**Kick-off: octocopter for stringing power lines**

Line contractors still carry the first pilot rope across rivers, roads and forest by hand or boat. We will offer them an eight-rotor drone from our catalogue that tows the rope over the span and drops it by radio. Crews fly it from a van and repair it themselves. Plan for 200 a year at a middle price: cost matters, but less than a dropped rope.

**Flight**
- Payload 5 kg, with at least 10 minutes of loaded hover.
- Mass without batteries 4 kg. Loaded hover should draw 1,330 W.
- After losing any one motor it must still carry its load to a safe landing.

**Rope**
- Pilot rope of 2 to 3.5 mm, ending in a loop.
- The release opens under an 80 N pull, and also when a snagged rope pulls with 200 N. It stays shut if its power fails.
- At least 200 mm of free height under the release, so that the rope can be hooked on from the ground.

**Batteries**
- Two of the crews' own packs per flight: 22.2 V, 8 Ah, 165 × 65 × 50 mm, 1.1 kg each, with XT60 plugs. They must change without tools.

**Handling**
- At most 1.65 m across the propeller tips.
- At most 210 mm high when packed for the van, with nothing taken off except the batteries.
- It survives a level landing at three times its take-off weight.
- Dry-weather flying, but with dust, damp grass and morning dew.
- The compass must keep its heading after transport and repair.

**Means**
We have the usual light-engineering shop: machining, sheet metal, welding, printing and electronics assembly. Outside suppliers cover castings, mouldings, composites, springs, rubber, standard hardware and model-aircraft drives.

---

**What the brief sets**

I plan on 12 kg at take-off: 4.8 kg of aircraft, 2.2 kg of packs and 5 kg of payload. That is 118 N. Three load cases follow:
- One rotor at full thrust: 26 N up at an arm's tip.
- The rope: 80 N in normal use, 200 N when snagged.
- A level landing at three times the weight: 3 × 118 / 2 = 177 N on each skid.

**1. Eight single rotors on one circle**

Four arms with stacked pairs would be more compact, but the lower rotor works in the upper one's wash. With about 20% more power, the hover current rises from 70 to 84 A. Using 80% of 16 Ah, that gives 9.1 minutes, short of the 10 asked.

So there are eight arms, 45° apart, on a 1,100 mm motor circle. Neighbouring axes are 421 mm apart, which leaves 40 mm between 381 mm propellers. The span is 1,100 + 381 = 1,481 mm. Propellers of 432 mm with the same gap would need 1,665 mm, which is too wide.

**2. Drive and motor loss**

- A 15 × 5.5 propeller should give 26 N at 7,000 rpm for 0.53 N m. Eight give 208 N, 1.76 times the weight.
- If one motor fails, the other seven must keep the aircraft level and stop it spinning. The two beside the failed one and the two at right angles to it can then give 26 N each, the opposite one 21.5 N and the last two 10.8 N each. That makes 147 N, still 1.25 times the weight.
- In loaded hover each rotor gives 14.7 N at about 5,270 rpm and needs 0.53 × 14.7 / 26 = 0.30 N m. The bought 5010 outrunner is rated at 0.4 N m, with a 0.8 N m peak, so it drives directly without gears.

**3. Thin tubes that no clamp squeezes**

Each arm is a 25 × 0.8 mm tube, 505 mm long, in 6061-T6. At the outer root clamp, full thrust bends it with 26 × 417 = 10,800 N mm. Over a section modulus of 357 mm³ that is 30 MPa, and the tip rises 2 mm.

A split clamp tight enough to stop the tube turning could dent a 0.8 mm wall. I use closed 6 mm collars instead, bonded on with epoxy. A 2 mm spring pin in each sets its place and roll, and so the rotor's axis. All 32 arm collars are alike, tapped on both faces, with plates screwed to them.

Carbon tubes and plates of the same sizes would save about 0.7 kg. I choose aluminium for its price and because crews can see a dent. This causes most of our overrun on the mass target.

**4. A hub that is a sandwich**

Two 276 mm plates of 2 mm 7075-T6 stand 31 mm apart on the root collars and twelve posts. Each arm is held at radii of 84 and 130 mm. A 146 mm hatch in the top plate lets the 106 mm power board out. The avionics tray covers only 108 mm of it, so the arm plugs can be reached round its edge.

The deck stands on 31 mm posts above the electronics. The packs lie side by side on foam, each under its own buckled strap.

**5. A release that power does not hold shut**

A hook held by a servo would load it all through the flight: 80 N on a 10 mm lever is 0.8 N m, above its 0.65 N m rating, and a power failure would drop the rope.

Here a 3.96 mm stainless pin crosses a 7 mm fork and carries the rope in shear. When shut, the 7 mm crank and 18 mm link lie in one line, so an end push on the pin has hardly any lever on the servo.

- To open, the crank turns 150° and draws the pin 13.3 mm. Its tip then stands 1.8 mm clear of the gap. At 375°/s this takes 0.4 s.
- With friction of 0.45 at the rope and 0.17 in the bushes, an 80 N rope needs 0.62 × 80 = 50 N at the pin, or about 0.4 N m at the servo.
- At 200 N it needs 125 N and about 1.0 N m, against 2 N m at stall. Once the tip has left the far bush, the overhanging pin presses harder on the other two, and all these figures rise by about a fifth.
- The pin sits at the hub's centre, 40 mm below the arms' plane, so that the tow tilts the aircraft little.
- Each aircraft comes with a weak link that goes between the pin and the rope's loop. Each batch is tested to part between 90 and 110 N: above the 80 N of normal use, and below 0.9 × 208 − 69 = 118 N, the most that full thrust can hold besides aircraft and packs if it falls a tenth short. Without the link, a snag at 200 N could pull the aircraft down.

**6. Legs that fold outward**

Fixed legs with 200 mm under the release cannot pack within 210 mm. Each leg therefore swings 70° on an M5 bolt. A 5 mm clevis pin locks it down, and nylon washers hold it folded.

At landing the skid pushes up 73 mm outboard of the pivot: 177 × 73 / 33 = 390 N on the lock pin. The 22 × 1 mm strut sees 177 × sin 20° × 211 = 12,800 N mm, or 39 MPa. Its pin holes lie on the side that bends, so I allow three times that, 116 MPa.

**7. Compass away from the current**

The antenna and compass sit 118 mm behind the centre and about 107 mm above the power board, while the battery leads run forward. Flats on the 5 mm mast rod and a peg under the antenna fix its heading. One of the mast foot's four screws sits 20° off the square, since on a plain square the foot would fit the hub in four headings. I estimate that the mast rings at 170 Hz, above the rotors' 117 Hz.

**8. Power and wiring**

- Two XT60 plugs feed the round power board, and eight keyed XT30 sockets face the arms. Hover takes about 9 A per arm. Full thrust takes 21 A, above the socket's 15 A rating but within its 30 A peak. Each XT60 then carries 8 × 21 / 2 = 84 A, above its rated 60 A but within its 120 A burst. How long the plugs' heating allows this must be worked out and tested, and full thrust limited to that time.
- Supply and signal leads run inside the tubes. They leave at the tip in a sleeve and curl back to the speed controller under the mount.
- Rubber bushes and grommets keep cut edges off the leads.
- The power board is varnished against dew once its sockets and battery leads are soldered on, with the sockets' mouths masked.
- The motor rail has no fuse, since a blown one would drop the aircraft. The avionics and servo regulators have one each.

**Making 200 a year**

- Flat plates: laser-cut, with no tooling to pay for. 7075-T6 for the hub plates and leg cheeks, 6061-T6 for the tray, deck and motor mounts.
- Leg brackets and servo holder: laser-cut and bent from 5052-H32, which takes a tight bend.
- Tubes: sawn; those of the arms and struts are then drilled in a jig.
- Collars and fork: milled 6061-T6.
- Posts, adapters, mast foot, release pin and studs: turned.
- Tees and antenna seat: printed in PA12, since 400 and 200 a year do not pay for moulds.
- Bought: motors, controllers, balanced propellers, servo, avionics, plugs, bushes, straps, weak links and fasteners.

**Assembly and service**

1. Fit the fork, servo, leg brackets, posts and power board to the bottom plate.
2. Bond and pin the collars on each tube. Add the lower plate, controller, leads and motor.
3. Lay the arms on, screw them from below and plug them in.
4. Close the hub with the top plate, then screw on the tray.
5. Hang and lock the legs. Fit the avionics, mast, deck and straps.
6. Fit adapters and propellers last, after testing each motor's sense of rotation.

To change an arm, take off the deck where it covers the screws, unplug the arm through the hatch gap and take out its eight hub screws. The deck-post screws are sunk, so the collars slide out under them.

**Check against the brief**

- Span: met, 1,481 mm of the 1,650 mm allowed. Packed height: met, about 185 mm of 210 mm. Free height under the release: met, 235 mm to the servo holder where 200 mm is asked.
- Mass without batteries: missed. The pieces add up to about 4.5 kg, and cables add about 0.3 kg. Carbon would leave about 4.1 kg.
- Hover power: missed by estimate. 0.30 N m × 552 rad/s × 8 = 1,320 W at the shafts, or about 1,560 W from the packs at 85% efficiency. Carbon and 432 mm propellers only 30 mm apart, 1,639 mm across and about 0.1 kg heavier with their longer arms, should bring it to 1,560 × 381 / 432 × (11.4 / 12)^1.5 = 1,270 W, to be tested. Before tubes, plates and propellers are ordered, the buyer must choose: pay for both, accept 4.2 kg and give up dents that show, or accept 4.8 kg and 1,560 W.
- Hover time: 16 Ah × 0.8 / 70 A = 11 minutes, to be tested.
- 5 kg payload and motor loss: enough thrust on paper, to be tested in flight.
- Rope of 2 to 3.5 mm: its loop fits the fork's 7 mm gap. The weak link, which hangs on the pin in its place, must still be sized to fit there too.
- Release at 80 and 200 N: enough torque on paper, to be tested with dirty bushes. Shut without power: expected from the crank's position and the servo's gears, to be tested under vibration.
- Landing: stresses are low on paper, with 116 MPa in the strut against a yield of about 240 MPa; a drop test must confirm it. A landing on one end of a skid is not covered.
- Battery change without tools: met, since the straps and the XT60 plugs open by hand.
- Dust and dew: the speed controllers are sleeved and the power board is varnished, but the motors are open. To be tested.
- Compass heading: keyed from the hub's top plate up, and its remaining play is to be tested. The screw holes still let the top plate fit the hub in two headings, and the tray with the flight controller in four. Before release, one of the four tray posts must move off the square, in the tray and both hub plates, so that each fits one way only. Until then, if either has been off, the mast must stand at the tail and the controller must face the nose, and the heading must be checked before flight.
- Price: not costed; parts and labour must be priced for 200 a year before release.

Weak spots:
- The packs are joined in parallel with nothing between them, so both must be at the same voltage when plugged in. A full pack could set an empty one alight: each needs an ideal diode on the power board, whose rating and heat must be worked out and tested for a landing on one pack. Crews must still match the packs before take-off, since one alone would hover the load with 70 A through a 60 A plug.
- Blade passing in loaded hover is 2 × 5,270 / 60 = 176 Hz, close to the mast's estimated 170 Hz. The mast needs a thicker rod, sized to ring clear of blade passing from hover to full thrust with the propellers that the buyer chooses, and then a vibration test.

None of the changes still open is in the model: it has aluminium tubes and plates, 381 mm propellers, the 5 mm mast rod and all four tray posts on the square, and it lacks the ideal diodes. The rope's weak link, which is supplied loose, and the power board's varnish are not in the model either.

design.py (build123d, millimetres) builds the pieces and their assembly, and ends with product, the parts list, where each made piece names the folder of its shop programs. Its other words: bodies: what moves as one, the first standing still; joins: how the copies of a body hold; joints: a tree, each at 0 in the pose drawn; after: joints that move first; holds_by: the pair that keeps a setting, or hand, or load; loose: taken away before the rest moves; lifted: off the floor for this move; stops: copies that meet at the end of a range; loops: pins that close a linkage; cables: drawn only; order: each copy with the way it comes from, and how far; show: about six seconds of the product at work; in_place: wound, tied or threaded where it sits; carries: the load of its use; yearly: how many are made in a year; spec: the ratings, loads, sizes and flows of such a product; drives: what moves each axis; tools: tool points with their payload; balances: it walks, flies, swims or balances. Part 1 of 3:

FILE: design.py
"""Eight-rotor line-stringing aircraft. The skids lie along x, the nose is +x."""
import math

from build123d import *


# ---------------------------------------------------------------- layout
ARMS = 8
MOTOR_R = 550
ARM_Z = 290  # arm axes above the floor
ARM_ANGLES = [360 / ARMS * (k + 0.5) for k in range(ARMS)]
BLADE_ANGLES = [22, 54, 112, 178, 34, 80, 138, 175]
PLATE_T, THIN_T = 2, 1.5
M3, M3_CLEAR, M3_TAP_DRILL = 3, 3.2, 2.5
M3_LOOSE = 3.4  # in laser-cut and printed pieces
M3_WASHER_D, M3_WASHER_T = 7, 0.5
M3_SUNK_D = 6.72  # the head of ISO 10642
EDGE = 0.4  # lead-in on turned ends and bores
PLUG_GRIP = 0.04  # plugs are this much tight in their sockets

# tubes and their clamps: closed collars, bonded on and pinned, that the plates are screwed to
ARM_D, STRUT_D, SKID_D = 25, 22, 22
ARM_WALL, LEG_WALL = 0.8, 1
ARM_L = 505
BUSH_L, BUSH_FLANGE, BUSH_BORE = 6, 1, 21  # keeps the tube's sawn root off the leads
CLAMP_W, CLAMP_T, CLAMP_H = 38, 6, 15.5
CLAMP_BOLTS = 31
CLAMP_LEAD_IN, CLAMP_CORNER = 0.5, 1
CLAMP_PLAY = 0.2  # the bore is this much over its tube, for the epoxy
TAP_DEPTH, TAP_DRILL_DEPTH = 8, 11  # M3 in clamps and posts
# ISO 8752 spring pin through one side of a clamp, on the tube's neutral axis: it sets the clamp's place and its roll
CROSS_PIN_D, CROSS_PIN_L, CROSS_PIN_WALL, CROSS_PIN_TAPER, CROSS_PIN_SLOT = 2, 8, 0.4, 0.45, 0.24
LEG_PIN_L = 10
ROOT_CLAMPS = (84, 130)  # from the hub's centre
GRIP = CLAMP_H + PLATE_T  # from a tube's axis to the outer face of a plate

# hub
HUB_D = 276
HUB_TOP, HUB_BOTTOM = ARM_Z + GRIP, ARM_Z - GRIP
HUB_FLOOR = HUB_BOTTOM + PLATE_T
WINDOW_R, WINDOW_W, WINDOW_ARC = 106, 22, 22  # lightening windows between the arms; over the legs both plates are whole
TOP_WINDOWS = (45, 135, 225, 315)
BOTTOM_WINDOWS = (0, 180, *TOP_WINDOWS)
HATCH_D, TRAY_D, TRAY_PCD, TRAY_EAR_W = 146, 108, 164, 12  # the gap round the avionics tray lies over the arm plugs; the power board comes out under it
TRAY_TOP = HUB_TOP + THIN_T
LEAD_WINDOW_AT, LEAD_WINDOW = (2, 31), (32, 20)  # for the battery leads
SERVO_HOLE_AT, SERVO_HOLE = (66, 0), (16, 12)  # passes the servo's lead with its plug
GROMMET_WALL, GROMMET_LIP, GROMMET_LIP_T = 1.5, 2, 1.5  # keep the plates' edges off the leads

# motor mount, about the motor's axis; its screws stand outside the bell
MOUNT_L = 62
TIP_CLAMPS = (-(MOUNT_L - CLAMP_T) / 2, (MOUNT_L - CLAMP_T) / 2)
MOUNT_CORNER, MOUNT_LIP = 2, 1  # the motor plate overhangs its clamps
LOWER_T = 1
MOUNT_BOTTOM = -CLAMP_H - LOWER_T
SHAFT_HOLE_D = 11
MOUNT_VENT = (42, 16)  # over the speed controller
ARM_START = MOTOR_R + MOUNT_L / 2 - ARM_L
ARM_PINS = [r - ARM_START for r in (*ROOT_CLAMPS, *(MOTOR_R + x for x in TIP_CLAMPS))]  # from the tube's root

# outrunner motor 5010
MOTOR_D, MOTOR_H = 57, 27
MOTOR_PCD = 25  # four M3, the 25 mm motor face
BASE_D, BASE_T, BASE_SCALLOP_D = 46, 4, 15
STEM_D, STEM_H, STEM_BORE = 14, 21, 7
BEARING_BORE, BEARING_D, BEARING_W, RACE_D = 4, 9, 4, 5.6  # 684 ZZ
BEARING_Z = (2, STEM_H - BEARING_W)
SLOTS, POLES = 24, 28
STATOR_D, STACK, STACK_Z = 50, 10, 9
YOKE_D, TOOTH_W, SHOE_T, SLOT_MOUTH = 32, 2, 1.2, 1.6
COIL_W, COIL_L, COIL_OVERHANG = 4, 6.6, 2
AIR_GAP, MAGNET_T, MAGNET_W, RING_T = 0.3, 2, 4.4, 1.2
SKIRT_Z, CAP_Z, CAP_T, CAP_BEVEL = 6.5, 22, 2, 3
RING_GROOVES, RING_GROOVE_W, RING_GROOVE_DEEP = (11, 15), 0.8, 0.3
SEAT_D, SEAT_THREAD = 22, 4.5
VENTS, VENT_R, VENT = 10, 21, (13, 7)
SHAFT_D, SHAFT_STUB, SHAFT_Z = 4, 5, 0.5
CLIP_GROOVE, CLIP_D, CLIP_T = 3.2, 7, 0.6

# propeller adapter and propeller 15 x 5.5; hub face: 4 mm bore, two M3 12 mm apart
ADAPTER_D, ADAPTER_H = 20, 12
ADAPTER_BORE_DEPTH = 6.5
SPIGOT_D, SPIGOT_H = 3.9, 3
COUNTERBORE_D, COUNTERBORE_DEPTH = 5.8, 6
PROP_SCREWS = 12
PROP_D, PROP_PITCH = 381, 140
PROP_HUB_D, PROP_HUB_T, PROP_BORE = 20, 4, 4
PROP_PLATE_D, PROP_PLATE_T = 19, 1.5  # spreads the two screws' force over the hub
BLADE_EDGE = 0.5
BLADE_ROOT_ANGLES = {5: 0, 11: 2, 19: 9, 30: 17, 44: 21}  # further out the blade follows its pitch
# radius, chord, thickness, camber, sweep toward the leading edge, height of the chord's middle
BLADE = [(5, 16, 3.4, 0, 0, 2), (11, 16, 3.4, 0, 0, 2.2), (19, 18, 3.6, 0.2, 0.5, 3.1), (30, 25, 3.6, 0.6, 1.5, 5), (44, 33, 3.4, 1.1, 2.5, 6.9),
         (60, 36, 3.1, 1.4, 3, 7.2), (80, 35, 2.8, 1.4, 3, 6.8), (102, 32, 2.5, 1.3, 2.5, 6.4), (124, 28, 2.2, 1.1, 2, 6.1), (145, 24, 1.9, 0.9, 1, 6),
         (162, 20, 1.7, 0.7, 0, 6), (175, 16, 1.5, 0.5, -1, 6.1), (184, 12, 1.3, 0.3, -2, 6.3), (PROP_D / 2, 6, 1.1, 0.1, -3.5, 6.5)]

# speed controller under the mount, with its leads
ESC_L, ESC_W, ESC_H, ESC_X = 53, 25, 8, -9.5
ESC_SKIN, ESC_BOARD_T = 0.5, 1.6
ESC_Z = MOUNT_BOTTOM - ESC_H / 2
BULLET_D, BULLET_L, BULLET_PIN_D, BULLET_PIN_L, BULLET_PITCH = 4.5, 18, 3.5, 5, 7.5  # 3.5 mm bullet connectors
BULLET_X = ESC_X - ESC_L / 2 - BULLET_PIN_L
SHRINK_T, SHRINK_LAP = 0.45, 2  # heat-shrink covers each plug, and the controller's sleeve covers its socket and laps over that
BULLET_SOCKET_D, PHASE_LEAD_D = 5.5, 2.4
SLEEVE_W, SLEEVE_T, SLEEVE_WALL = 13, 5.2, 0.6
SLEEVE_BEND_X, SLEEVE_START = MOUNT_L / 2 - 3.5, 16
TIE_W, TIE_T, TIE_HEAD, TIE_X = 3.6, 1.1, (6, 4, 6), (-10, 8)

# battery deck and straps
DECK_L, DECK_W, DECK_CORNER = 192, 76, 6
POST_D, POST_H, POST_GRID = 6, 2 * CLAMP_H, (64, 180)  # the same post stands between the hub plates
DECK_Z = HUB_TOP + POST_H
DECK_TOP = DECK_Z + PLATE_T
STRAP_W, STRAP_T, STRAP_SLOT_Y, STRAP_SLOT = 18, 1.4, 31, (24, 6)
DECK_WINDOW, DECK_WINDOWS = (36, 30), (-66, 0, 66)
PAD, PAD_T = (56, 58), 4  # a pack lies on foam out to the deck's end, between sunk screws
PAD_Y = (DECK_L - PAD[1]) / 2
BUCKLE_BAR, BUCKLE_SPAN = 2.6, 11
# the slack straps (y, z): from the buckle under the deck, up through the slot, over the top, through the buckle and back onto the hook tape
NEAR_STRAP = [(-122, 319), (-100, 314), (-76, 318), (-54, 327), (-38, 334.5), (-33, 340.5), (-38, 346), (-52, 346), (-75, 345.4), (-96, 345.3), (-109, 336),
              (-120, 326.5), (-135, 322.5), (-156, 325), (-170, 334), (-167, 345), (-147, 351), (-120, 350), (-100, 349.2), (-89, 349.1), (-82, 348.8)]
FAR_STRAP = [(121, 324), (100, 327), (72, 329), (50, 331), (37, 334.5), (33, 341), (34.5, 350), (44, 355.5), (64, 358.5), (87, 358), (105, 349), (117, 336),
             (126, 328), (137, 326), (144, 332), (138, 346), (124, 359), (102, 362), (84, 361.5), (74, 361.7)]
BUCKLE_LEAN = 38
# the hook tape is sewn under the strap's end and lies hooks down on the pile of the first run, over this share of the strap's length
NEAR_TAPE, FAR_TAPE, TAPE_T = (0.33, 0.45), (0.36, 0.49), 1.2

# antenna mast
MAST_AT = (-118, 0)
FOOT_D, FOOT_T, FOOT_PCD = 28, 3, 20
FOOT_ANGLES = (45, 135, 225, 335)  # one screw is off the square, so that the foot fits in one heading only
FOOT_STEM_D, FOOT_H, FOOT_BEVEL, FOOT_SOCKET, FOOT_SCREW_Z, SET_SCREW_L = 10, 29, 1.5, 16, 24, 3
ROD_D, ROD_L, ROD_SOCKET_D = 5, 69, 5.1
ROD_FLAT, ROD_FLATS = 2, (15, 8)  # from the axis, and their lengths: a flat for the set screw and one for the seat keep the compass facing ahead
DISH_D, DISH_NECK_D, DISH_H, DISH_RIM, DISH_NECK_H, DISH_SOCKET = 34, 8, 12, 1.5, 3, ROD_FLATS[1]
DISH_PLAY = 0.3
ANTENNA_D, ANTENNA_H, ANTENNA_RIM = 50, 8, 3
# the lead's boss and a peg key the antenna to its seat; the boss's slot passes the lead's plug
BOSS_X, BOSS, PEG_X, PEG_D, KEY_H = 6.5, (4.2, 7.2), -12, 3, 2
ROD_Z = HUB_TOP + FOOT_H - FOOT_SOCKET
DISH_Z = ROD_Z + ROD_L - DISH_SOCKET

# distribution board and avionics
BOARD_D, BOARD_T, BOARD_PCD, BOARD_SPACER_FLATS, BOARD_SPACER_H = 106, 2, 90, 5.5, 10
BOARD_Z = HUB_FLOOR + BOARD_SPACER_H
BOARD_TOP = BOARD_Z + BOARD_T
XT30_W, XT30_H, XT30_L, XT30_NOSE, XT30_PLUG_L, XT30_R = 16, 6, 11, 5, 9, 53  # AMASS XT30PW (2+2): two power pins, two signal pins, two anchor legs
XT30_PINS, XT30_PIN_R = {"plus": -4.5, "minus": 0.5, "signal": 5}, 44
# its tails: ahead of the power pins, across, hole; plus, minus, pulse, return and the anchors
XT30_TAILS = [(0, XT30_PINS["plus"], 2), (0, XT30_PINS["minus"], 2), (0, XT30_PINS["signal"] + 1, 0.9), (0, XT30_PINS["signal"] - 1, 0.9), (5, -7.5, 1), (5, 7.5, 1)]
GH_PITCH, GH_H, GH_L, GH_DEEP, GH_PLUG_L, GH_WALL = 1.25, 4.3, 5, 3, 6, 0.7  # JST GH
GH12_W, GH4_W, GH_R = 16.5, 6.5, 51
XA_AT, XA_PITCH, XA_HOLE, XA_PIN = (45, 0), 2.5, 0.95, 0.64  # JST XA, keyed and latched
XA_HEADER, XA_WALL, XA_FLOOR, XA_PLUG_H = (6.4, 10, 9.8), 0.8, 3, 9.5
XA_LATCH_W, XA_LATCH_T, XA_BARB, XA_BARB_Z = 3, 0.7, 0.5, 4
SERVO_CORES = [("SERVO", "white plastic"), ("+6V8", "red plastic"), ("GND", "black plastic")]  # on pins 1, 2 and 3
XA_PINS = [k * XA_PITCH for k in (-1, 0, 1)]
SOLDER_TAIL, TAIL_PLAY = 3, 0.2
BATTERY_PADS, LEAD_HOLE = {"plus": [(-5, 27), (-5, 32.8)], "minus": [(9, 27), (9, 32.8)]}, 3.6  # for 10 AWG
CONTROLLER, CONTROLLER_WALL, DAMPER_T = (46, 34, 16), 1.5, 3
CONTROLLER_Z = TRAY_TOP + DAMPER_T
PORT_H = 7.5  # sockets above the flight controller's underside
RECEIVER, RECEIVER_Y, WHISKER = (36, 24, 10), -38, (1.2, 30)
LAMP, LAMP_AT = (14, 14, 10), (86, -29)
XT60, XT60_PITCH = (16, 15.5, 8), 7.2  # AMASS XT60, male
XT60_AT, XT60_HEADING = ((131, -16), (124, 8)), -42

# rope release under the hub's centre, with x along its pin; the pin lies across the tow and the slot is open aft
RELEASE_HEADING = 90
RELEASE_Z, SERVO_Z = HUB_BOTTOM - 23, HUB_BOTTOM - 26.5  # the servo lies half a crank lower, so the link never leans over 11 degrees
FORK_GAP, FORK_CHEEK, FORK_GUIDE, FORK_W = 7, 7, 18, 12
FORK_BASE_W, FORK_BASE_T, FORK_H, FORK_CORNER, FORK_BEVEL = 28, 5, 29, 3, 1
FORK_X = (-FORK_GAP / 2 - FORK_CHEEK, FORK_GAP / 2 + FORK_GUIDE)
FORK_SCREWS = [(x, y) for x in (-6, 17) for y in (-10, 10)]
LINER_BORE, LINER_D, LINER_L, LINER_LEAD_IN, LINER_JOINT = 4, 5.5, 4, 0.5, 0.15  # ISO 3547 wrapped bush, lined with PTFE, that runs dry
LINERS = (-FORK_GAP / 2 - LINER_L, FORK_GAP / 2, FORK_X[1] - LINER_L)
PIN_D, PIN_L, PIN_TIP = 3.96, 30, 0.7
PIN_HEAD_D, PIN_HEAD_L, PIN_FLAT_L, PIN_FLAT_T, PIN_EYE = 8, 10, 8, 3, 6
PIN_SHOULDER_X = FORK_X[1] + 0.5
CRANK, LINK_L, LINK_W, LINK_T, LINK_HOLE, LINK_PLAY = 7, 18, 7, 2, 3, 0.2
STUD_D, STUD_HEAD_D, STUD_HEAD_T, STUD_END, STUD_BEVEL = 2.94, 4.5, 1.2, 1.2, 0.3
STUD_GROOVE_D, STUD_GROOVE_W, STUD_CLIP_D = 2.3, 0.65, 6  # DIN 6799
STUD_GRIP = PIN_FLAT_T + LINK_T + 2 * LINK_PLAY
EYE_X = PIN_SHOULDER_X + PIN_EYE
# shut, link and crank lie in one line, so the pin stays in without power; the crank opens upward
CRANK_LEAN, RELEASE_TURN = math.degrees(math.asin((RELEASE_Z - SERVO_Z) / (LINK_L + CRANK))), 150
SERVO_X = EYE_X + (LINK_L + CRANK) * math.cos(math.radians(CRANK_LEAN))
CRANK_OPEN = math.radians(CRANK_LEAN + RELEASE_TURN)
RELEASE_TRAVEL = SERVO_X - CRANK * math.cos(CRANK_OPEN) - math.sqrt(LINK_L ** 2 - (SERVO_Z + CRANK * math.sin(CRANK_OPEN) - RELEASE_Z) ** 2) - EYE_X
# standard servo: 40.4 x 20 case, ear holes 49.5 x 10, 25-tooth spline
SERVO_L, SERVO_W, SERVO_UP, SERVO_DOWN, SERVO_AXIS = 40.4, 20, 10, 26.7, 10.1
EARS_L, EARS_T, EAR_GRID, EAR_HOLE = 54.5, 2.5, (49.5, 10), 4.4
COLLAR_D, COLLAR_H, SPLINE_D, SPLINE_H, SPLINE_TEETH = 13, 1.6, 5.9, 3.8, 25
HORN_HUB_D, HORN_TOP, HORN_RECESS_D, HORN_RECESS, SERVO_LEAD_Z = 9, 18.4, 6, 1.8, -22.7  # the link passes over the horn's sunk screw
SERVO_Y = PIN_FLAT_T / 2 - HORN_TOP
SERVO_MID = SERVO_X + SERVO_AXIS - SERVO_L / 2
HOLDER_T, HOLDER_BEND_R, HOLDER_L, HOLDER_FLANGE, HOLDER_DROP, HOLDER_GAP = 1.5, 1.5, 60, 23, 37, 41.5
HOLDER_SCREW_Y, HOLDER_WEB, HEAD_ROOM = 15, 16, 8

# folding legs, each about its pivot with the strut along -z
PIVOT_Y, PIVOT_Z, PIVOT_D, PIVOT_HOLE = 155, 257, 5, 5.1
SPLAY, FOLD = 20, 70
STRUT_L, STRUT_OFFSET = 225, 14
KNUCKLE, NOSE_R = 14, 13.5  # from the pivot to the upper clamp, which swings clear of the bracket's nose
DOWN_STOP, UP_STOP = (22, 30), 3  # where the bracket's lands meet that clamp, along its face from the pivot
LEG_GRIP = CLAMP_H + THIN_T
LEG_CLAMPS = (-KNUCKLE - CLAMP_T / 2, -KNUCKLE - CLAMP_T / 2 - 20)
WASHER_D, WASHER_BORE, WASHER_T = 10, 5.3, 1
BRACKET_W, BRACKET_L, BRACKET_T, BRACKET_BEND_R = 2 * (CLAMP_H - WASHER_T), 93, 2, 2
BRACKET_EDGE = [(29, -11), (40, -14), (47, -9), (BRACKET_L - KNUCKLE, -13)]  # the lower edge behind the heel, with its tooth
BRACKET_SCREWS = [(x, y) for x in (-7.5, 7.5) for y in (25, 63)]  # inward from the pivot, into posts that tie both hub plates
# ISO 2341 B clevis pin, kept in by an R-clip; with the leg folded both are stowed in the bracket's hole
LOCK_Y, LOCK_HOLE = 33, 5.2
LOCK_D, LOCK_L, LOCK_HEAD_D, LOCK_HEAD_T, LOCK_TIP, LOCK_EYE_D, LOCK_EYE = 5, 40, 8, 1.6, 2, 1.2, 35.5
R_CLIP_WIRE, R_CLIP_TAIL, R_CLIP_LOOP, R_CLIP_BEND, R_CLIP_RISE = 1, 12, 2.4, 2, 3.2
CHEEK_EYE_R, CHEEK_MARGIN, CHEEK_WINDOW = 9, 2, (22, 8)
SPACER_D, SPACER_BORE, SPACER_L = 8, 5.2, BRACKET_W - 2 * BRACKET_T - 0.1
SKID_L = 314
FOAM_D, FOAM_L = 32, 52
STRETCH = 0.6  # foam sleeves, rubber caps and bushes are this much tight on their tubes
CAP_D, CAP_DEEP, CAP_END, CAP_DISC_D, CAP_DISC_T = 26, 9, 2, 20, 1.5
TEE_D, TEE_L, TEE_H, TEE_LIP, TEE_LIP_W = 28, 70, 31, 0.5, 2
TEE_PLAY, TEE_SEAT, TEE_LEAD_IN = 0.4, 13, 0.6
TEE_SCREW_Z, TEE_PAD_D, TEE_PADS = 24, 8, 29
SIN, COS = math.sin(math.radians(SPLAY)), math.cos(math.radians(SPLAY))
LEG_L = (PIVOT_Z - STRUT_OFFSET * SIN - FOAM_D / 2) / COS  # down the strut to the skid's axis
STRUT_PINS = [LEG_L - TEE_SEAT + z for z in LEG_CLAMPS]  # from the strut's foot

UP = (Align.CENTER, Align.CENTER, Align.MIN)
DOWN = (Align.CENTER, Align.CENTER, Align.MAX)


def polar(radius, angle):
    return radius * math.cos(math.radians(angle)), radius * math.sin(math.radians(angle))


def grid(dx, dy, x=0, y=0):
    return [(x + i * dx / 2, y + j * dy / 2) for i in (-1, 1) for j in (-1, 1)]


def ring(diameter, start=0):
    return [polar(diameter / 2, start + 90 * k) for k in range(4)]


def turned(points, angle):
    return [tuple((Rot(0, 0, angle) * Pos(x, y)).position)[:2] for x, y in points]


CLAMP_SCREWS = [(0, side * CLAMP_BOLTS / 2) for side in (-1, 1)]
HUB_BOLTS = [place for a in ARM_ANGLES for place in turned([(r, y) for r in ROOT_CLAMPS for _, y in CLAMP_SCREWS], a)]
MOUNT_BOLTS = grid(MOUNT_L - CLAMP_T, CLAMP_BOLTS)
MOTOR_SCREWS = ring(MOTOR_PCD)
POSTS = grid(*POST_GRID)
FOOT_HOLES = [polar(FOOT_PCD / 2, a) for a in FOOT_ANGLES]
FOOT_SCREWS = [(MAST_AT[0] + x, MAST_AT[1] + y) for x, y in FOOT_HOLES]
BOARD_SCREWS = ring(BOARD_PCD, 45)
TRAY_SCREWS = ring(TRAY_PCD, 45)
HOLDER_HOLES = [(side * EAR_GRID[0] / 2, -HOLDER_SCREW_Y) for side in (-1, 1)]
HOLDER_HEAD_HOLE = tuple(a - b for a, b in zip(turned(BOARD_SCREWS, -RELEASE_HEADING)[0], (SERVO_MID, SERVO_Y)))  # round a screw of the power board
HOLDER_SCREWS = turned([(SERVO_MID + x, SERVO_Y + y) for x, y in HOLDER_HOLES], RELEASE_HEADING)
RELEASE_SCREWS = turned(FORK_SCREWS, RELEASE_HEADING)
LEG_SCREWS = [(side * x, side * (y - PIVOT_Y)) for side in (1, -1) for x, y in BRACKET_SCREWS]
HUB_POSTS = TRAY_SCREWS + LEG_SCREWS
CHEEK_BOLTS = [(STRUT_OFFSET + side * CLAMP_BOLTS / 2, z) for z in LEG_CLAMPS for side in (-1, 1)]
CHEEK_LOCK = polar(LOCK_Y, SPLAY)


# ---------------------------------------------------------------- plates
def hub_outline(windows):
    with BuildSketch() as outline:
        Circle(HUB_D / 2)
        for middle in windows:
            SlotArc(Edge.make_circle(WINDOW_R, start_angle=-WINDOW_ARC / 2, end_angle=WINDOW_ARC / 2), WINDOW_W, rotation=middle, mode=Mode.SUBTRACT)
    return outline.sketch


def make_top_plate():
    outline = hub_outline(TOP_WINDOWS)
    with BuildPart() as plate:
        with BuildSketch():
            add(outline)
            Circle(HATCH_D / 2, mode=Mode.SUBTRACT)
        extrude(amount=PLATE_T)
        with Locations(*HUB_BOLTS, *HUB_POSTS, *FOOT_SCREWS):
            Hole(M3_LOOSE / 2)
        with Locations(*[Location((x, y, 0), (180, 0, 0)) for x, y in POSTS]):  # sunk, so that an arm's clamps slide out under them
            CounterSinkHole(M3_CLEAR / 2, M3_SUNK_D / 2, counter_sink_angle=90)
    return plate.part


def make_tray():
    with BuildPart() as tray:
        with BuildSketch() as outline:
            Circle(TRAY_D / 2)
            with PolarLocations(0, 2, 45, 180):
                SlotCenterToCenter(TRAY_PCD, TRAY_EAR_W)
            fillet([v for v in outline.vertices() if abs(math.hypot(v.X, v.Y) - TRAY_D / 2) < 0.01 and abs(v.Y) > TRAY_EAR_W], 3)
            with Locations(LEAD_WINDOW_AT):
                SlotOverall(*LEAD_WINDOW, mode=Mode.SUBTRACT)
        extrude(amount=THIN_T)
        with Locations(*TRAY_SCREWS):
            Hole(M3_LOOSE / 2)
    return tray.part


def make_bottom_plate():
    outline = hub_outline(BOTTOM_WINDOWS)
    with BuildPart() as plate:
        with BuildSketch():
            add(outline)
            with Locations(SERVO_HOLE_AT):
                SlotOverall(*SERVO_HOLE, rotation=90, mode=Mode.SUBTRACT)
        extrude(amount=PLATE_T)
        with Locations(*HUB_BOLTS, *HUB_POSTS, *BOARD_SCREWS, *RELEASE_SCREWS, *HOLDER_SCREWS):
            Hole(M3_LOOSE / 2)
    return plate.part


def make_deck():
    with BuildPart() as deck:
        with BuildSketch():
            RectangleRounded(DECK_W, DECK_L, DECK_CORNER)
            with Locations(*[(0, y) for y in DECK_WINDOWS]):
                RectangleRounded(*DECK_WINDOW, DECK_CORNER, mode=Mode.SUBTRACT)
            with Locations((0, -STRAP_SLOT_Y), (0, STRAP_SLOT_Y)):
                SlotOverall(*STRAP_SLOT, mode=Mode.SUBTRACT)
        extrude(amount=PLATE_T)
        with Locations(*[(x, y, PLATE_T) for x, y in POSTS]):
            CounterSinkHole(M3_CLEAR / 2, M3_SUNK_D / 2, counter_sink_angle=90)
    return deck.part


def make_motor_plate():
    with BuildPart() as plate:
        with BuildSketch():
            RectangleRounded(MOUNT_L + 2 * MOUNT_LIP, CLAMP_W + 2 * MOUNT_LIP, MOUNT_CORNER + MOUNT_LIP)
            Circle(SHAFT_HOLE_D / 2, mode=Mode.SUBTRACT)
        extrude(amount=PLATE_T)
        with Locations(*MOUNT_BOLTS, *MOTOR_SCREWS):
            Hole(M3_LOOSE / 2)
    return plate.part


def make_lower_plate():
    with BuildPart() as plate:
        with BuildSketch():
            RectangleRounded(MOUNT_L, CLAMP_W, MOUNT_CORNER)
            SlotOverall(*MOUNT_VENT, mode=Mode.SUBTRACT)
        extrude(amount=LOWER_T)
        with Locations(*MOUNT_BOLTS):
            Hole(M3_LOOSE / 2)
    return plate.part


def make_leg_cheek():
    """The pivot is the origin; x points toward the hub, y up the strut."""
    inner, outer = STRUT_OFFSET + CLAMP_W / 2 + 1, STRUT_OFFSET - CLAMP_W / 2 - 1
    foot = LEG_CLAMPS[1] - CLAMP_T / 2 - CHEEK_MARGIN
    with BuildPart() as cheek:
        with BuildSketch() as outline:
            Polygon((outer, foot), (inner, foot), (inner, -KNUCKLE), CHEEK_LOCK, (outer, 0), align=None)
            fillet(outline.vertices().group_by(Axis.Y)[0], CHEEK_MARGIN)
            with Locations((CHEEK_LOCK[0] / 2, CHEEK_LOCK[1] / 2)):
                SlotCenterToCenter(LOCK_Y, 2 * CHEEK_EYE_R, rotation=SPLAY)
            fillet([v for v in outline.vertices() if min(abs(v.X - outer), abs(v.Y - CHEEK_LOCK[1] + CHEEK_EYE_R)) < 0.1 and -KNUCKLE < v.Y < CHEEK_EYE_R / 2], 4)
            with Locations((STRUT_OFFSET, sum(LEG_CLAMPS) / 2)):
                SlotOverall(*CHEEK_WINDOW, mode=Mode.SUBTRACT)
        extrude(amount=THIN_T)
        with Locations(*CHEEK_BOLTS):
            Hole(M3_CLEAR / 2)
        with Locations((0, 0), CHEEK_LOCK):
            Hole(PIVOT_HOLE / 2)
    return cheek.part


def foam_pad(length, width, thickness):
    with BuildPart() as pad:
        with BuildSketch():
            RectangleRounded(length, width, 4)
        extrude(amount=thickness)
    return pad.part


def make_battery_pad():
    return foam_pad(*PAD, PAD_T)


def make_damping_pad():
    return foam_pad(*CONTROLLER[:2], DAMPER_T)


# ---------------------------------------------------------------- tubes and clamps
def tube(diameter, bore, length):
    with BuildPart() as stock:
        with BuildSketch():
            Circle(diameter / 2)
            Circle(bore / 2, mode=Mode.SUBTRACT)
        extrude(amount=length)
    return stock.part


def pin_holes(stations):
    """Through the wall on the +y side of a tube that lies along z."""
    with BuildPart() as holes:
        with Locations(*[Location((0, 0, z), (-90, 0, 0)) for z in stations]):
            Cylinder(CROSS_PIN_D / 2, CLAMP_W / 2, align=UP)
    return holes.part


def make_arm_tube():
    holes = pin_holes(ARM_PINS)
    with BuildPart() as arm:
        Cylinder(ARM_D / 2, ARM_L, align=UP)
        Hole(ARM_D / 2 - ARM_WALL)
        add(holes, mode=Mode.SUBTRACT)
    return arm.part


def make_skid():
    return tube(SKID_D, SKID_D - 2 * LEG_WALL, SKID_L)


def make_skid_foam():
    return tube(FOAM_D, SKID_D - STRETCH, FOAM_L)


def make_pivot_spacer():
    return tube(SPACER_D, SPACER_BORE, SPACER_L)


def make_strut():
    holes = pin_holes(STRUT_PINS)
    with BuildPart() as strut:
        Cylinder(STRUT_D / 2, STRUT_L, align=UP)
        Hole(STRUT_D / 2 - LEG_WALL)
        with Locations(Plane.XZ.shift_origin((0, 0, TEE_SCREW_Z - TEE_SEAT))):
            Hole(M3_CLEAR / 2)
        add(holes, mode=Mode.SUBTRACT)
    return strut.part


def drilled(diameter, depth):
    """A blind hole with its drill point, from z = 0 down."""
    with BuildPart() as hole:
        with BuildSketch(Plane.XZ):
            Polygon((0, 0), (0, -depth - diameter / 2 / math.tan(math.radians(59))), (diameter / 2, -depth), (diameter / 2, 0), align=None)
        revolve(axis=Axis.Z)
    return hole.part


def tube_clamp(diameter):
    """The tube lies along x through the origin; the plates are screwed to the faces at +z and -z."""
    pilot, pin_hole = drilled(M3_TAP_DRILL, TAP_DRILL_DEPTH), pin_holes([0])
    with BuildPart() as collar:
        with BuildSketch(Plane.YZ):
            RectangleRounded(CLAMP_W, 2 * CLAMP_H, CLAMP_CORNER)
            Circle((diameter + CLAMP_PLAY) / 2, mode=Mode.SUBTRACT)
        extrude(amount=CLAMP_T / 2, both=True)
        chamfer([e for e in collar.edges().filter_by(GeomType.CIRCLE) if e.radius > diameter / 2], CLAMP_LEAD_IN)
        with Locations(Pos(0, 0, CLAMP_H), Rot(180, 0, 0) * Pos(0, 0, CLAMP_H)):
            with Locations(*CLAMP_SCREWS):
                add(pilot, mode=Mode.SUBTRACT)
                Cylinder(M3 / 2, TAP_DEPTH, align=DOWN, mode=Mode.SUBTRACT)
        add(pin_hole, mode=Mode.SUBTRACT)
    return collar.part


def make_arm_clamp():
    return tube_clamp(ARM_D)


def make_leg_clamp():
    return tube_clamp(STRUT_D)


# ---------------------------------------------------------------- bought propellers, and what holds them
def chord_point(row, u, hand):
    """(y, z) on the mean line of a blade's section; u runs from -1 at the trailing edge to 1 at the leading edge."""
    radius, chord, _, camber, sweep, height = row
    angle = math.radians(BLADE_ROOT_ANGLES[radius]) if radius in BLADE_ROOT_ANGLES else math.atan(PROP_PITCH / (2 * math.pi * radius))
    return hand * (sweep + u * chord / 2 * math.cos(angle)), height + u * chord / 2 * math.sin(angle) + camber * (1 - u * u)


def blade_section(row, hand):
    edge = max(BLADE_EDGE, row[2] * (1 - row[0] / 30))  # the root is nearly square
    sides = []
    for side in (1, -1):
        sides.append([])
        for u in (-1, -0.7, -0.35, 0, 0.35, 0.7, 0.9, 1):
            y, z = chord_point(row, u, hand)
            swell = (1 - u * u) ** 0.8 * (1 + 0.35 * u)
            sides[-1].append((y, z + side * (edge + (row[2] - edge) * swell) / 2))
    with BuildSketch(Plane.YZ.offset(row[0])) as section:
        with BuildLine():
            Spline(*sides[0])
            Line(sides[0][-1], sides[1][-1])
            Spline(*sides[1][::-1])
            Line(sides[1][0], sides[0][0])
        make_face()
    return section.sketch


def propeller(hand):
    """hand: 1 turns anticlockwise seen from above, -1 clockwise."""
    sections = [blade_section(row, hand) for row in BLADE]
    with BuildPart() as blade:
        loft(sections)
    with BuildPart() as prop:
        Cylinder(PROP_HUB_D / 2, PROP_HUB_T, align=UP, rotation=(0, 0, 90))
        with PolarLocations(0, 2):
            add(blade.part)
        Hole(PROP_BORE / 2)
        with Locations((-PROP_SCREWS / 2, 0), (PROP_SCREWS / 2, 0)):
            Hole(M3_CLEAR / 2)
    return prop.part


def make_propeller_ccw():
    return propeller(1)


def make_propeller_cw():
    return propeller(-1)


def make_propeller_plate():
    with BuildPart() as plate:
        Cylinder(PROP_PLATE_D / 2, PROP_PLATE_T, align=UP)
        with Locations((-PROP_SCREWS / 2, 0), (PROP_SCREWS / 2, 0)):
            Hole(M3_LOOSE / 2)
    return plate.part


def make_adapter():
    bore = drilled(SHAFT_D, ADAPTER_BORE_DEPTH)
    with BuildPart() as adapter:
        Cylinder(ADAPTER_D / 2, ADAPTER_H, align=UP)
        chamfer(adapter.edges().filter_by(GeomType.CIRCLE), EDGE)
        with Locations((0, 0, ADAPTER_H)):
            Cylinder(SPIGOT_D / 2, SPIGOT_H, align=UP)
        chamfer(adapter.edges().sort_by(Axis.Z)[-1], EDGE)
        add(bore, rotation=(180, 0, 0), mode=Mode.SUBTRACT)
        chamfer(adapter.edges().group_by(Axis.Z)[0].sort_by(SortBy.RADIUS)[0], EDGE)
        with Locations((0, -PROP_SCREWS / 2, ADAPTER_H), (0, PROP_SCREWS / 2, ADAPTER_H)):
            CounterBoreHole(M3_CLEAR / 2, COUNTERBORE_D / 2, COUNTERBORE_DEPTH)
        with Locations((-PROP_SCREWS / 2, 0), (PROP_SCREWS / 2, 0)):
            Hole(M3 / 2)
    return adapter.part


# ---------------------------------------------------------------- posts and mast
def make_post():
    pilot = drilled(M3_TAP_DRILL, TAP_DRILL_DEPTH)
    with BuildPart() as post:
        Cylinder(POST_D / 2, POST_H, align=UP)
        chamfer(post.edges().filter_by(GeomType.CIRCLE), EDGE)
        with Locations(Pos(0, 0, POST_H), Rot(180, 0, 0)):
            add(pilot, mode=Mode.SUBTRACT)
            Cylinder(M3 / 2, TAP_DEPTH, align=DOWN, mode=Mode.SUBTRACT)
    return post.part


def make_mast_foot():
    socket = drilled(ROD_SOCKET_D, FOOT_SOCKET)
    with BuildPart() as foot:
        Cylinder(FOOT_D / 2, FOOT_T, align=UP)
        Cylinder(FOOT_STEM_D / 2, FOOT_H, align=UP)
        chamfer(foot.edges().sort_by(Axis.Z)[-1], FOOT_BEVEL)
        with Locations((0, 0, FOOT_H)):
            add(socket, mode=Mode.SUBTRACT)
        with Locations(*FOOT_HOLES):
            Hole(M3_CLEAR / 2)
        with Locations(Plane.YZ.shift_origin((0, 0, FOOT_SCREW_Z))):
            Cylinder(M3 / 2, FOOT_STEM_D, align=DOWN, mode=Mode.SUBTRACT)  # set screw
    return foot.part


def make_mast_rod():
    with BuildPart() as rod:
        Cylinder(ROD_D / 2, ROD_L, align=UP)
        with Locations((-ROD_FLAT, 0, 0)):
            Box(ROD_D, ROD_D, ROD_FLATS[0], align=(Align.MAX, Align.CENTER, Align.MIN), mode=Mode.SUBTRACT)
        with Locations((-ROD_FLAT, 0, ROD_L)):
            Box(ROD_D, ROD_D, ROD_FLATS[1], align=(Align.MAX, Align.CENTER, Align.MAX), mode=Mode.SUBTRACT)
    return rod.part


def make_antenna_seat():
    with BuildPart() as seat:
        with BuildSketch(Plane.XZ):
            Polygon((0, 0), (DISH_NECK_D / 2, 0), (DISH_NECK_D / 2, DISH_NECK_H), (DISH_D / 2, DISH_H - DISH_RIM), (DISH_D / 2, DISH_H), (0, DISH_H), align=None)
        revolve(axis=Axis.Z)
        with BuildSketch():
            Circle((ROD_D + DISH_PLAY) / 2)
            with Locations((-ROD_FLAT - DISH_PLAY / 2, 0)):
                Rectangle(ROD_D, ROD_D, align=(Align.MAX, Align.CENTER), mode=Mode.SUBTRACT)
        extrude(amount=DISH_SOCKET, mode=Mode.SUBTRACT)
        with BuildSketch():
            with Locations((BOSS_X, 0)):
                RectangleRounded(BOSS[0] + DISH_PLAY, BOSS[1] + DISH_PLAY, 1)
        extrude(amount=DISH_H, mode=Mode.SUBTRACT)
        with Locations((PEG_X, 0, DISH_H)):
            Hole((PEG_D + DISH_PLAY) / 2, KEY_H + DISH_PLAY)
    return seat.part


# ---------------------------------------------------------------- legs
def bracket_flange():
    """The flat of a flange below its bend, about the pivot; x points toward the hub, y up."""
    root = HUB_BOTTOM - PIVOT_Z - BRACKET_BEND_R - BRACKET_T
    nose, *land = turned([(0, -NOSE_R), *[(lever, -KNUCKLE) for lever in DOWN_STOP]], -SPLAY)
    with BuildSketch() as flange:
        with BuildLine():
            Polyline(nose, *land, *BRACKET_EDGE, (BRACKET_L - KNUCKLE, root), (-KNUCKLE, root), (-KNUCKLE, UP_STOP), (-NOSE_R, 0))
            RadiusArc((-NOSE_R, 0), nose, -NOSE_R)
        make_face()
    return flange.sketch


def make_leg_bracket():
    flange, top, corner = bracket_flange(), HUB_BOTTOM - PIVOT_Z, BRACKET_BEND_R + BRACKET_T
    with BuildPart() as bracket:
        with BuildSketch(Plane.XZ.offset(KNUCKLE)):
            RectangleRounded(BRACKET_W, 2 * top, corner)
            RectangleRounded(BRACKET_W - 2 * BRACKET_T, 2 * (top - BRACKET_T), BRACKET_BEND_R, mode=Mode.SUBTRACT)
            with Locations((0, top - corner)):
                Rectangle(BRACKET_W, 2 * top, align=(Align.CENTER, Align.MAX), mode=Mode.SUBTRACT)
        extrude(amount=-BRACKET_L)
        with BuildSketch(Plane.YZ.offset(-BRACKET_W / 2), Plane.YZ.offset(BRACKET_W / 2 - BRACKET_T)):
            add(flange)
        extrude(amount=BRACKET_T, dir=(1, 0, 0))
        with Locations(*BRACKET_SCREWS):
            Hole(M3_CLEAR / 2)
        with Locations(Plane.YZ):
            Hole(PIVOT_HOLE / 2)
            with Locations((LOCK_Y, 0)):
                Hole(LOCK_HOLE / 2)
    return bracket.part


def make_tee():
    """The skid lies along x through the origin; the strut comes down z."""
    with BuildPart() as tee:
        with BuildSketch(Plane.YZ):
            Circle(TEE_D / 2)
        extrude(amount=TEE_L / 2, both=True)
        Cylinder(TEE_D / 2, TEE_H, align=UP)
        with Locations(*[Location((side * (TEE_L - TEE_LIP_W) / 2, 0, 0), (0, 90, 0)) for side in (-1, 1)]):
            Cylinder(TEE_D / 2 + TEE_LIP, TEE_LIP_W)
        with Locations((0, 0, TEE_H)):
            Cylinder(TEE_D / 2 + TEE_LIP, TEE_LIP_W, align=DOWN)
        with Locations(Plane.XZ.shift_origin((0, 0, TEE_SCREW_Z))):
            Cylinder(TEE_PAD_D / 2, TEE_PADS)
            Hole(M3_LOOSE / 2)
        with Locations(Plane.YZ):
            Hole((SKID_D + TEE_PLAY) / 2)
        chamfer([e for e in tee.edges().filter_by(GeomType.CIRCLE) if abs(e.radius - (SKID_D + TEE_PLAY) / 2) < 0.01], TEE_LEAD_IN)
        with Locations((0, 0, TEE_H)):
            CounterSinkHole((STRUT_D + TEE_PLAY) / 2, (STRUT_D + TEE_PLAY) / 2 + TEE_LEAD_IN, TEE_H - TEE_SEAT, 90)
    return tee.part


# ---------------------------------------------------------------- rope release
def make_fork():
    """The face at z = 0 bears under the hub."""
    length, middle = FORK_X[1] - FORK_X[0], sum(FORK_X) / 2
    with BuildPart() as fork:
        with BuildSketch():
            with Locations((middle, 0)):
                RectangleRounded(length, FORK_BASE_W, FORK_CORNER)
        extrude(amount=-FORK_BASE_T)
        with BuildSketch():
            with Locations((FORK_X[0] + FORK_CHEEK / 2, 0)):
                RectangleRounded(FORK_CHEEK, FORK_W, FORK_CORNER)
            with Locations((FORK_X[1] - FORK_GUIDE / 2, 0)):
                RectangleRounded(FORK_GUIDE, FORK_W, FORK_CORNER)
        extrude(amount=-FORK_H)
        chamfer(fork.edges().group_by(Axis.Z)[0], FORK_BEVEL)
        with Locations(*FORK_SCREWS):
            Hole(M3 / 2)
        with Locations(Plane.YZ.shift_origin((0, 0, RELEASE_Z - HUB_BOTTOM))):
            Hole(LINER_D / 2)
    return fork.part


def make_release_pin():
    """The shoulder lies on z = 0, the pin points down."""
    with BuildPart() as pin:
        Cylinder(PIN_D / 2, PIN_L, align=DOWN)
        chamfer(pin.edges().sort_by(Axis.Z)[0], PIN_TIP)
        Cylinder(PIN_HEAD_D / 2, PIN_HEAD_L, align=UP)
        with Locations(*[(0, side * (PIN_FLAT_T + PIN_HEAD_D) / 2, PIN_HEAD_L) for side in (-1, 1)]):
            Box(2 * PIN_HEAD_D, PIN_HEAD_D, PIN_FLAT_L, align=DOWN, mode=Mode.SUBTRACT)
        with Locations(Plane.XZ.shift_origin((0, 0, PIN_EYE))):
            Hole(LINK_HOLE / 2)
    return pin.part


def make_link():
    with BuildPart() as link:
        with BuildSketch():
            with Locations((LINK_L / 2, 0)):
                SlotCenterToCenter(LINK_L, LINK_W)
        extrude(amount=LINK_T)
        with Locations((0, 0), (LINK_L, 0)):
            Hole(LINK_HOLE / 2)
    return link.part


def make_link_stud():
    with BuildPart() as stud:
        Cylinder(STUD_D / 2, STUD_GRIP + STUD_GROOVE_W + STUD_END, align=UP)
        chamfer(stud.edges().sort_by(Axis.Z)[-1], STUD_BEVEL)
        Cylinder(STUD_HEAD_D / 2, STUD_HEAD_T, align=DOWN)
        with BuildSketch(Plane.XY.offset(STUD_GRIP)):
            Circle(STUD_D)
            Circle(STUD_GROOVE_D / 2, mode=Mode.SUBTRACT)
        extrude(amount=STUD_GROOVE_W, mode=Mode.SUBTRACT)
    return stud.part


def make_servo_holder():
    """The flange lies under z = 0; the servo's ears bear on the face y = 0 of the two legs."""
    with BuildPart() as holder:
        with BuildSketch(Plane.YZ) as section:
            Polygon((0, 0), (-HOLDER_FLANGE, 0), (-HOLDER_FLANGE, -HOLDER_T), (-HOLDER_T, -HOLDER_T), (-HOLDER_T, -HOLDER_DROP), (0, -HOLDER_DROP), align=None)
            fillet(section.vertices().sort_by_distance((-HOLDER_T, -HOLDER_T))[0], HOLDER_BEND_R)
            fillet(section.vertices().sort_by_distance((0, 0))[0], HOLDER_BEND_R + HOLDER_T)
        extrude(amount=HOLDER_L / 2, both=True)
        with Locations((0, 0, -HOLDER_WEB)):
            Box(HOLDER_GAP, HOLDER_FLANGE, HOLDER_DROP, align=DOWN, mode=Mode.SUBTRACT)
        with Locations(*HOLDER_HOLES):
            Hole(M3_LOOSE / 2)
        with Locations(HOLDER_HEAD_HOLE):
            Hole(HEAD_ROOM / 2)
        with Locations(Plane.XZ):
            with Locations(*grid(*EAR_GRID, 0, SERVO_Z - HUB_BOTTOM)):
                Hole(M3_LOOSE / 2)
    return holder.part


def make_power_board():
    with BuildPart() as board:
        Cylinder(BOARD_D / 2, BOARD_T, align=UP)
        with Locations(*BOARD_SCREWS):
            Hole(M3_CLEAR / 2)
        with Locations(*BATTERY_PADS["plus"], *BATTERY_PADS["minus"]):
            Hole(LEAD_HOLE / 2)
        for ahead, across, hole in XT30_TAILS:
            with PolarLocations(XT30_PIN_R + ahead, ARMS, ARM_ANGLES[0]):
                with Locations((0, across)):
                    Hole(hole / 2)
        with Locations(*[(XA_AT[0], XA_AT[1] + y) for y in XA_PINS]):
            Hole(XA_HOLE / 2)
    return board.part


# ---------------------------------------------------------------- bought: motor
def make_motor_base():
    with BuildPart() as base:
        with BuildSketch():
            Circle(BASE_D / 2)
            with PolarLocations(BASE_D / 2, 4, 45):
                Circle(BASE_SCALLOP_D / 2, mode=Mode.SUBTRACT)
        extrude(amount=BASE_T)
        Cylinder(STEM_D / 2, STEM_H, align=UP)
        Hole(STEM_BORE / 2)
        Cylinder(BEARING_D / 2, BEARING_Z[0] + BEARING_W, align=UP, mode=Mode.SUBTRACT)
        with Locations((0, 0, STEM_H)):
            Hole(BEARING_D / 2, BEARING_W)
        with Locations(*MOTOR_SCREWS):
            Hole(M3 / 2)
    return base.part


def make_motor_stator():
    with BuildPart() as stator:
        with BuildSketch(Plane.XY.offset(STACK_Z)):
            Circle(STATOR_D / 2)
            Circle(STATOR_D / 2 - SHOE_T, mode=Mode.SUBTRACT)
            with PolarLocations(STATOR_D / 2, SLOTS, 180 / SLOTS):
                Rectangle(3 * SHOE_T, SLOT_MOUTH, mode=Mode.SUBTRACT)
            with PolarLocations((STATOR_D + YOKE_D) / 4 - SHOE_T / 2, SLOTS):
                Rectangle((STATOR_D - YOKE_D) / 2, TOOTH_W)
            Circle(YOKE_D / 2)
            Circle(STEM_D / 2, mode=Mode.SUBTRACT)
            with PolarLocations((YOKE_D + STEM_D) / 4, 6):
                Circle(2.5, mode=Mode.SUBTRACT)
        extrude(amount=STACK)
    return stator.part


def make_motor_windings():
    middle = YOKE_D / 2 + 0.5 + COIL_L / 2
    with BuildPart() as windings:
        with Locations((0, 0, STACK_Z + STACK / 2)):
            with PolarLocations(middle, SLOTS):
                Box(COIL_L, COIL_W, STACK + 2 * COIL_OVERHANG)
                Box(2 * COIL_L, TOOTH_W + 0.2, STACK + 0.2, mode=Mode.SUBTRACT)
        with BuildSketch(Plane.XY.offset(STACK_Z - COIL_OVERHANG)):  # the wires from coil to coil
            Circle(middle)
            Circle(middle - 2, mode=Mode.SUBTRACT)
        extrude(amount=-1)
    return windings.part


def make_motor_magnet_ring():
    with BuildPart() as magnets:
        with BuildSketch(Plane.XY.offset(SKIRT_Z)):
            Circle(MOTOR_D / 2)
            Circle(MOTOR_D / 2 - RING_T, mode=Mode.SUBTRACT)
        extrude(amount=CAP_Z - SKIRT_Z)
        with BuildSketch(*[Plane.XY.offset(z) for z in RING_GROOVES]):
            Circle(MOTOR_D)
            Circle(MOTOR_D / 2 - RING_GROOVE_DEEP, mode=Mode.SUBTRACT)
        extrude(amount=RING_GROOVE_W, mode=Mode.SUBTRACT)
        with Locations((0, 0, STACK_Z + STACK / 2)):
            with PolarLocations(STATOR_D / 2 + AIR_GAP + MAGNET_T / 2 + 0.1, POLES):
                Box(MAGNET_T + 0.2, MAGNET_W, STACK + 1)
    return magnets.part


def make_motor_bell():
    rim, top = MOTOR_D / 2, MOTOR_H - 0.5
    with BuildPart() as bell:
        with BuildSketch(Plane.XZ):
            Polygon((SHAFT_D / 2, STEM_H), (RACE_D / 2, STEM_H), (RACE_D / 2, STEM_H + 0.5), (SEAT_D / 2, STEM_H + 0.5), (SEAT_D / 2, top - CAP_T),
                    (rim - CAP_BEVEL - 1, top - CAP_T), (rim - CAP_T, CAP_Z), (rim, CAP_Z), (rim, top - CAP_BEVEL), (rim - CAP_BEVEL, top),
                    (SEAT_D / 2, top), (SEAT_D / 2, MOTOR_H), (SHAFT_D / 2, MOTOR_H), align=None)
        revolve(axis=Axis.Z)
        with BuildSketch(Plane.XY.offset(CAP_Z + 1)):
            with PolarLocations(VENT_R, VENTS):
                RectangleRounded(*VENT, 2)
        extrude(amount=MOTOR_H, mode=Mode.SUBTRACT)
        with Locations(*[(x, y, MOTOR_H) for x, y in ring(PROP_SCREWS)]):
            Hole(M3 / 2, SEAT_THREAD)
    return bell.part


def make_motor_shaft():
    with BuildPart() as shaft:
        with Locations((0, 0, SHAFT_Z)):
            Cylinder(SHAFT_D / 2, MOTOR_H + SHAFT_STUB - SHAFT_Z, align=UP)
        chamfer(shaft.edges().sort_by(Axis.Z)[-1], EDGE)
        with BuildSketch(Plane.XY.offset(BEARING_Z[0])):
            Circle(SHAFT_D)
            Circle(CLIP_GROOVE / 2, mode=Mode.SUBTRACT)
        extrude(amount=-CLIP_T, mode=Mode.SUBTRACT)
    return shaft.part


def make_bearing_inner():
    return tube(RACE_D, BEARING_BORE, BEARING_W)


def make_bearing_outer():
    """Outer ring, with the balls behind their two shields."""
    with BuildPart() as outer:
        Cylinder(BEARING_D / 2, BEARING_W, align=UP)
        Hole(RACE_D / 2 + 0.05)
        with Locations((0, 0, 0), (0, 0, BEARING_W)):
            Cylinder(BEARING_D / 2 - 0.7, 0.6, mode=Mode.SUBTRACT)
    return outer.part


def e_clip(groove, outside):
    with BuildPart() as clip:
        with BuildSketch():
            Circle(outside / 2)
            Circle(groove / 2, mode=Mode.SUBTRACT)
            Rectangle(outside, 0.85 * groove, align=(Align.MIN, Align.CENTER), mode=Mode.SUBTRACT)
        extrude(amount=CLIP_T)
    return clip.part

# ---------------------------------------------------------------- bought: speed controller and its leads
def make_esc_sleeve():
    """Shrunk over the board, and drawn down round each bullet socket."""
    sockets = [(k * BULLET_PITCH, 0) for k in (-1, 0, 1)]
    with BuildPart() as sleeve:
        with BuildSketch(Plane.YZ):
            RectangleRounded(ESC_W, ESC_H, 2)
            RectangleRounded(ESC_W - 2 * ESC_SKIN, ESC_H - 2 * ESC_SKIN, 2 - ESC_SKIN, mode=Mode.SUBTRACT)
        extrude(amount=ESC_L / 2, both=True)
        with BuildSketch(Plane.YZ.offset(-ESC_L / 2)):
            RectangleRounded(ESC_W, ESC_H, 2)
        extrude(amount=-ESC_SKIN)
        with BuildSketch(Plane.YZ.offset(-ESC_L / 2)):
            with Locations(*sockets):
                Circle(BULLET_SOCKET_D / 2 + ESC_SKIN)
        extrude(amount=-BULLET_PIN_L - SHRINK_LAP)
        with Locations(Plane.YZ):
            with Locations(*sockets):
                Hole(BULLET_SOCKET_D / 2)
    return sleeve.part


def make_esc_board():
    """Board with six transistors over a heat spreader, two capacitors and three bullet sockets."""
    inside = ESC_H - 2 * ESC_SKIN
    with BuildPart() as board:
        Box(ESC_L, ESC_W - 2 * ESC_SKIN, ESC_BOARD_T)
        with Locations((-4, 0, 0)):
            with GridLocations(10, BULLET_PITCH, 2, 3):
                Box(6, 5, inside - 2)
        with Locations((-4, 0, -inside / 2)):
            Box(26, ESC_W - 4, 1, align=UP)
        with Locations(*[Location((ESC_L / 2 - 8, y, 0), (0, 90, 0)) for y in (-8.5, 8.5)]):
            Cylinder(inside / 2 - 0.3, 13)
        with Locations(*[Location((-ESC_L / 2 - BULLET_PIN_L, k * BULLET_PITCH, 0), (0, 90, 0)) for k in (-1, 0, 1)]):
            Cylinder(BULLET_SOCKET_D / 2, 2 * BULLET_PIN_L, align=UP)
            Cylinder((BULLET_PIN_D - PLUG_GRIP) / 2, BULLET_PIN_L + 0.5, align=UP, mode=Mode.SUBTRACT)
    return board.part


def make_bullet():
    with BuildPart() as bullet:
        Cylinder(BULLET_PIN_D / 2, BULLET_PIN_L, align=UP)
        Cylinder(BULLET_D / 2, BULLET_L, align=DOWN)
        chamfer([bullet.edges().sort_by(Axis.Z)[k] for k in (0, -1)], 0.6)
    return bullet.part


def make_bullet_sleeve():
    with BuildPart() as sleeve:
        Cylinder(BULLET_D / 2 + SHRINK_T, BULLET_L + SHRINK_LAP, align=DOWN)
        chamfer(sleeve.edges().sort_by(Axis.Z)[0], SHRINK_LAP, 2 * SHRINK_T, reference=sleeve.faces().filter_by(GeomType.CYLINDER)[0])
        Hole(BULLET_D / 2, BULLET_L)
        Hole(PHASE_LEAD_D / 2)
    return sleeve.part


def make_lead_sleeve():
    """Leaves the tube's open end and curls under the mount to the speed controller."""
    with BuildPart() as sleeve:
        with BuildLine(Plane.XZ) as path:
            Line((SLEEVE_START, 0), (SLEEVE_BEND_X, 0))
            ThreePointArc((SLEEVE_BEND_X, 0), (SLEEVE_BEND_X - ESC_Z / 2, ESC_Z / 2), (SLEEVE_BEND_X, ESC_Z))
            Line((SLEEVE_BEND_X, ESC_Z), (ESC_X + ESC_L / 2, ESC_Z))
        with BuildSketch(Plane.YZ.offset(SLEEVE_START)):
            SlotOverall(SLEEVE_W, SLEEVE_T)
            SlotOverall(SLEEVE_W - 2 * SLEEVE_WALL, SLEEVE_T - 2 * SLEEVE_WALL, mode=Mode.SUBTRACT)
        sweep(path=path.line)
    return sleeve.part


def make_cable_tie():
    """Drawn tight round the tube, the lower plate and the speed controller."""
    lean = math.degrees(math.acos(ARM_D / 2 / math.hypot(CLAMP_W / 2, CLAMP_H)) - math.atan2(CLAMP_H, CLAMP_W / 2))
    side = [polar(ARM_D / 2, lean), (CLAMP_W / 2, -CLAMP_H), (CLAMP_W / 2, MOUNT_BOTTOM), (ESC_W / 2, MOUNT_BOTTOM - ESC_H)]
    with BuildPart() as tie:
        with BuildSketch(Plane.YZ):
            with BuildLine():
                Polyline(*side, *[(-y, z) for y, z in side[::-1]])
                ThreePointArc((-side[0][0], side[0][1]), (0, ARM_D / 2), side[0])
            bundle = make_face()
            offset(amount=TIE_T)
            add(bundle, mode=Mode.SUBTRACT)
        extrude(amount=TIE_W / 2, both=True)
        with Locations(Location((0, *[(a + b) / 2 for a, b in zip(side[0], side[1])]), (lean, 0, 0))):
            Box(*TIE_HEAD, align=(Align.CENTER, Align.MIN, Align.CENTER))
    return tie.part


# ---------------------------------------------------------------- bought: plugs, each pushed onto its socket or into it
def block(length, width, height, corner=0.5):
    with BuildPart() as body:
        with BuildSketch():
            RectangleRounded(length, width, corner)
        extrude(amount=height)
    return body.part


def xt30_nose(width):
    """Keyed by two bevelled corners."""
    with BuildPart() as nose:
        with BuildSketch(Plane.YZ) as section:
            Rectangle(width, XT30_H - 2)
            chamfer(section.vertices().group_by(Axis.X)[0], 1)
        extrude(amount=XT30_NOSE)
    return nose.part


def make_arm_socket():
    nose = xt30_nose(XT30_W - 2)
    with BuildPart() as socket:
        Box(XT30_L, XT30_W, XT30_H, align=(Align.MAX, Align.CENTER, Align.CENTER))
        add(nose)
        for ahead, across, hole in XT30_TAILS:
            with Locations((XT30_PIN_R + ahead - XT30_R, across, -XT30_H / 2)):
                Cylinder((hole - TAIL_PLAY) / 2, SOLDER_TAIL, align=DOWN)
    return socket.part


def make_arm_plug():
    nose = xt30_nose(XT30_W - 2 - PLUG_GRIP)
    with BuildPart() as plug:
        Box(XT30_PLUG_L, XT30_W, XT30_H, align=(Align.MIN, Align.CENTER, Align.CENTER))
        chamfer(plug.edges().filter_by(Axis.X), 0.5)
        add(nose, mode=Mode.SUBTRACT)
    return plug.part


def gh_plug(width, length=GH_PLUG_L):
    """Its tip lies GH_DEEP inside the socket's face at x = 0; a rib keys it."""
    with BuildPart() as plug:
        with Locations((-GH_DEEP, 0, 0)):
            Box(length, width, GH_H - 2 * GH_WALL, align=(Align.MIN, Align.CENTER, Align.CENTER))
            Box(length, width / 3, GH_H / 2 - GH_WALL / 2, align=(Align.MIN, Align.CENTER, Align.MIN))
    return plug.part


def make_control_socket():
    mouth = gh_plug(GH12_W - PLUG_GRIP)
    with BuildPart() as socket:
        Box(GH_L, GH12_W + 2 * GH_WALL, GH_H, align=(Align.MAX, Align.CENTER, Align.CENTER))
        add(mouth, mode=Mode.SUBTRACT)
    return socket.part


def xa_body(play):
    """The plug's housing, on the header's floor; two bevelled corners key it."""
    with BuildPart() as body:
        with BuildSketch(Plane.XY.offset(XA_FLOOR)) as section:
            Rectangle(XA_HEADER[0] - 2 * XA_WALL + play, XA_HEADER[1] - 2 * XA_WALL + play)
            chamfer(section.vertices().group_by(Axis.X)[-1], 1)
        extrude(amount=XA_PLUG_H)
    return body.part


def make_servo_header():
    """Stands on z = 0; the plug's latch hooks under the nib on its -x side."""
    pocket = xa_body(TAIL_PLAY / 2)
    with BuildPart() as header:
        Box(*XA_HEADER, align=UP)
        add(pocket, mode=Mode.SUBTRACT)
        with Locations(*[(0, y, -SOLDER_TAIL) for y in XA_PINS]):
            Box(XA_PIN, XA_PIN, SOLDER_TAIL + XA_HEADER[2] - 1, align=UP)
        with BuildSketch(Plane.XZ.shift_origin((-XA_HEADER[0] / 2, 0, XA_BARB_Z))):
            Polygon((0, 0), (0, 3 * XA_BARB), (-XA_BARB, 0), align=None)
        extrude(amount=XA_LATCH_W / 2, both=True)
    return header.part
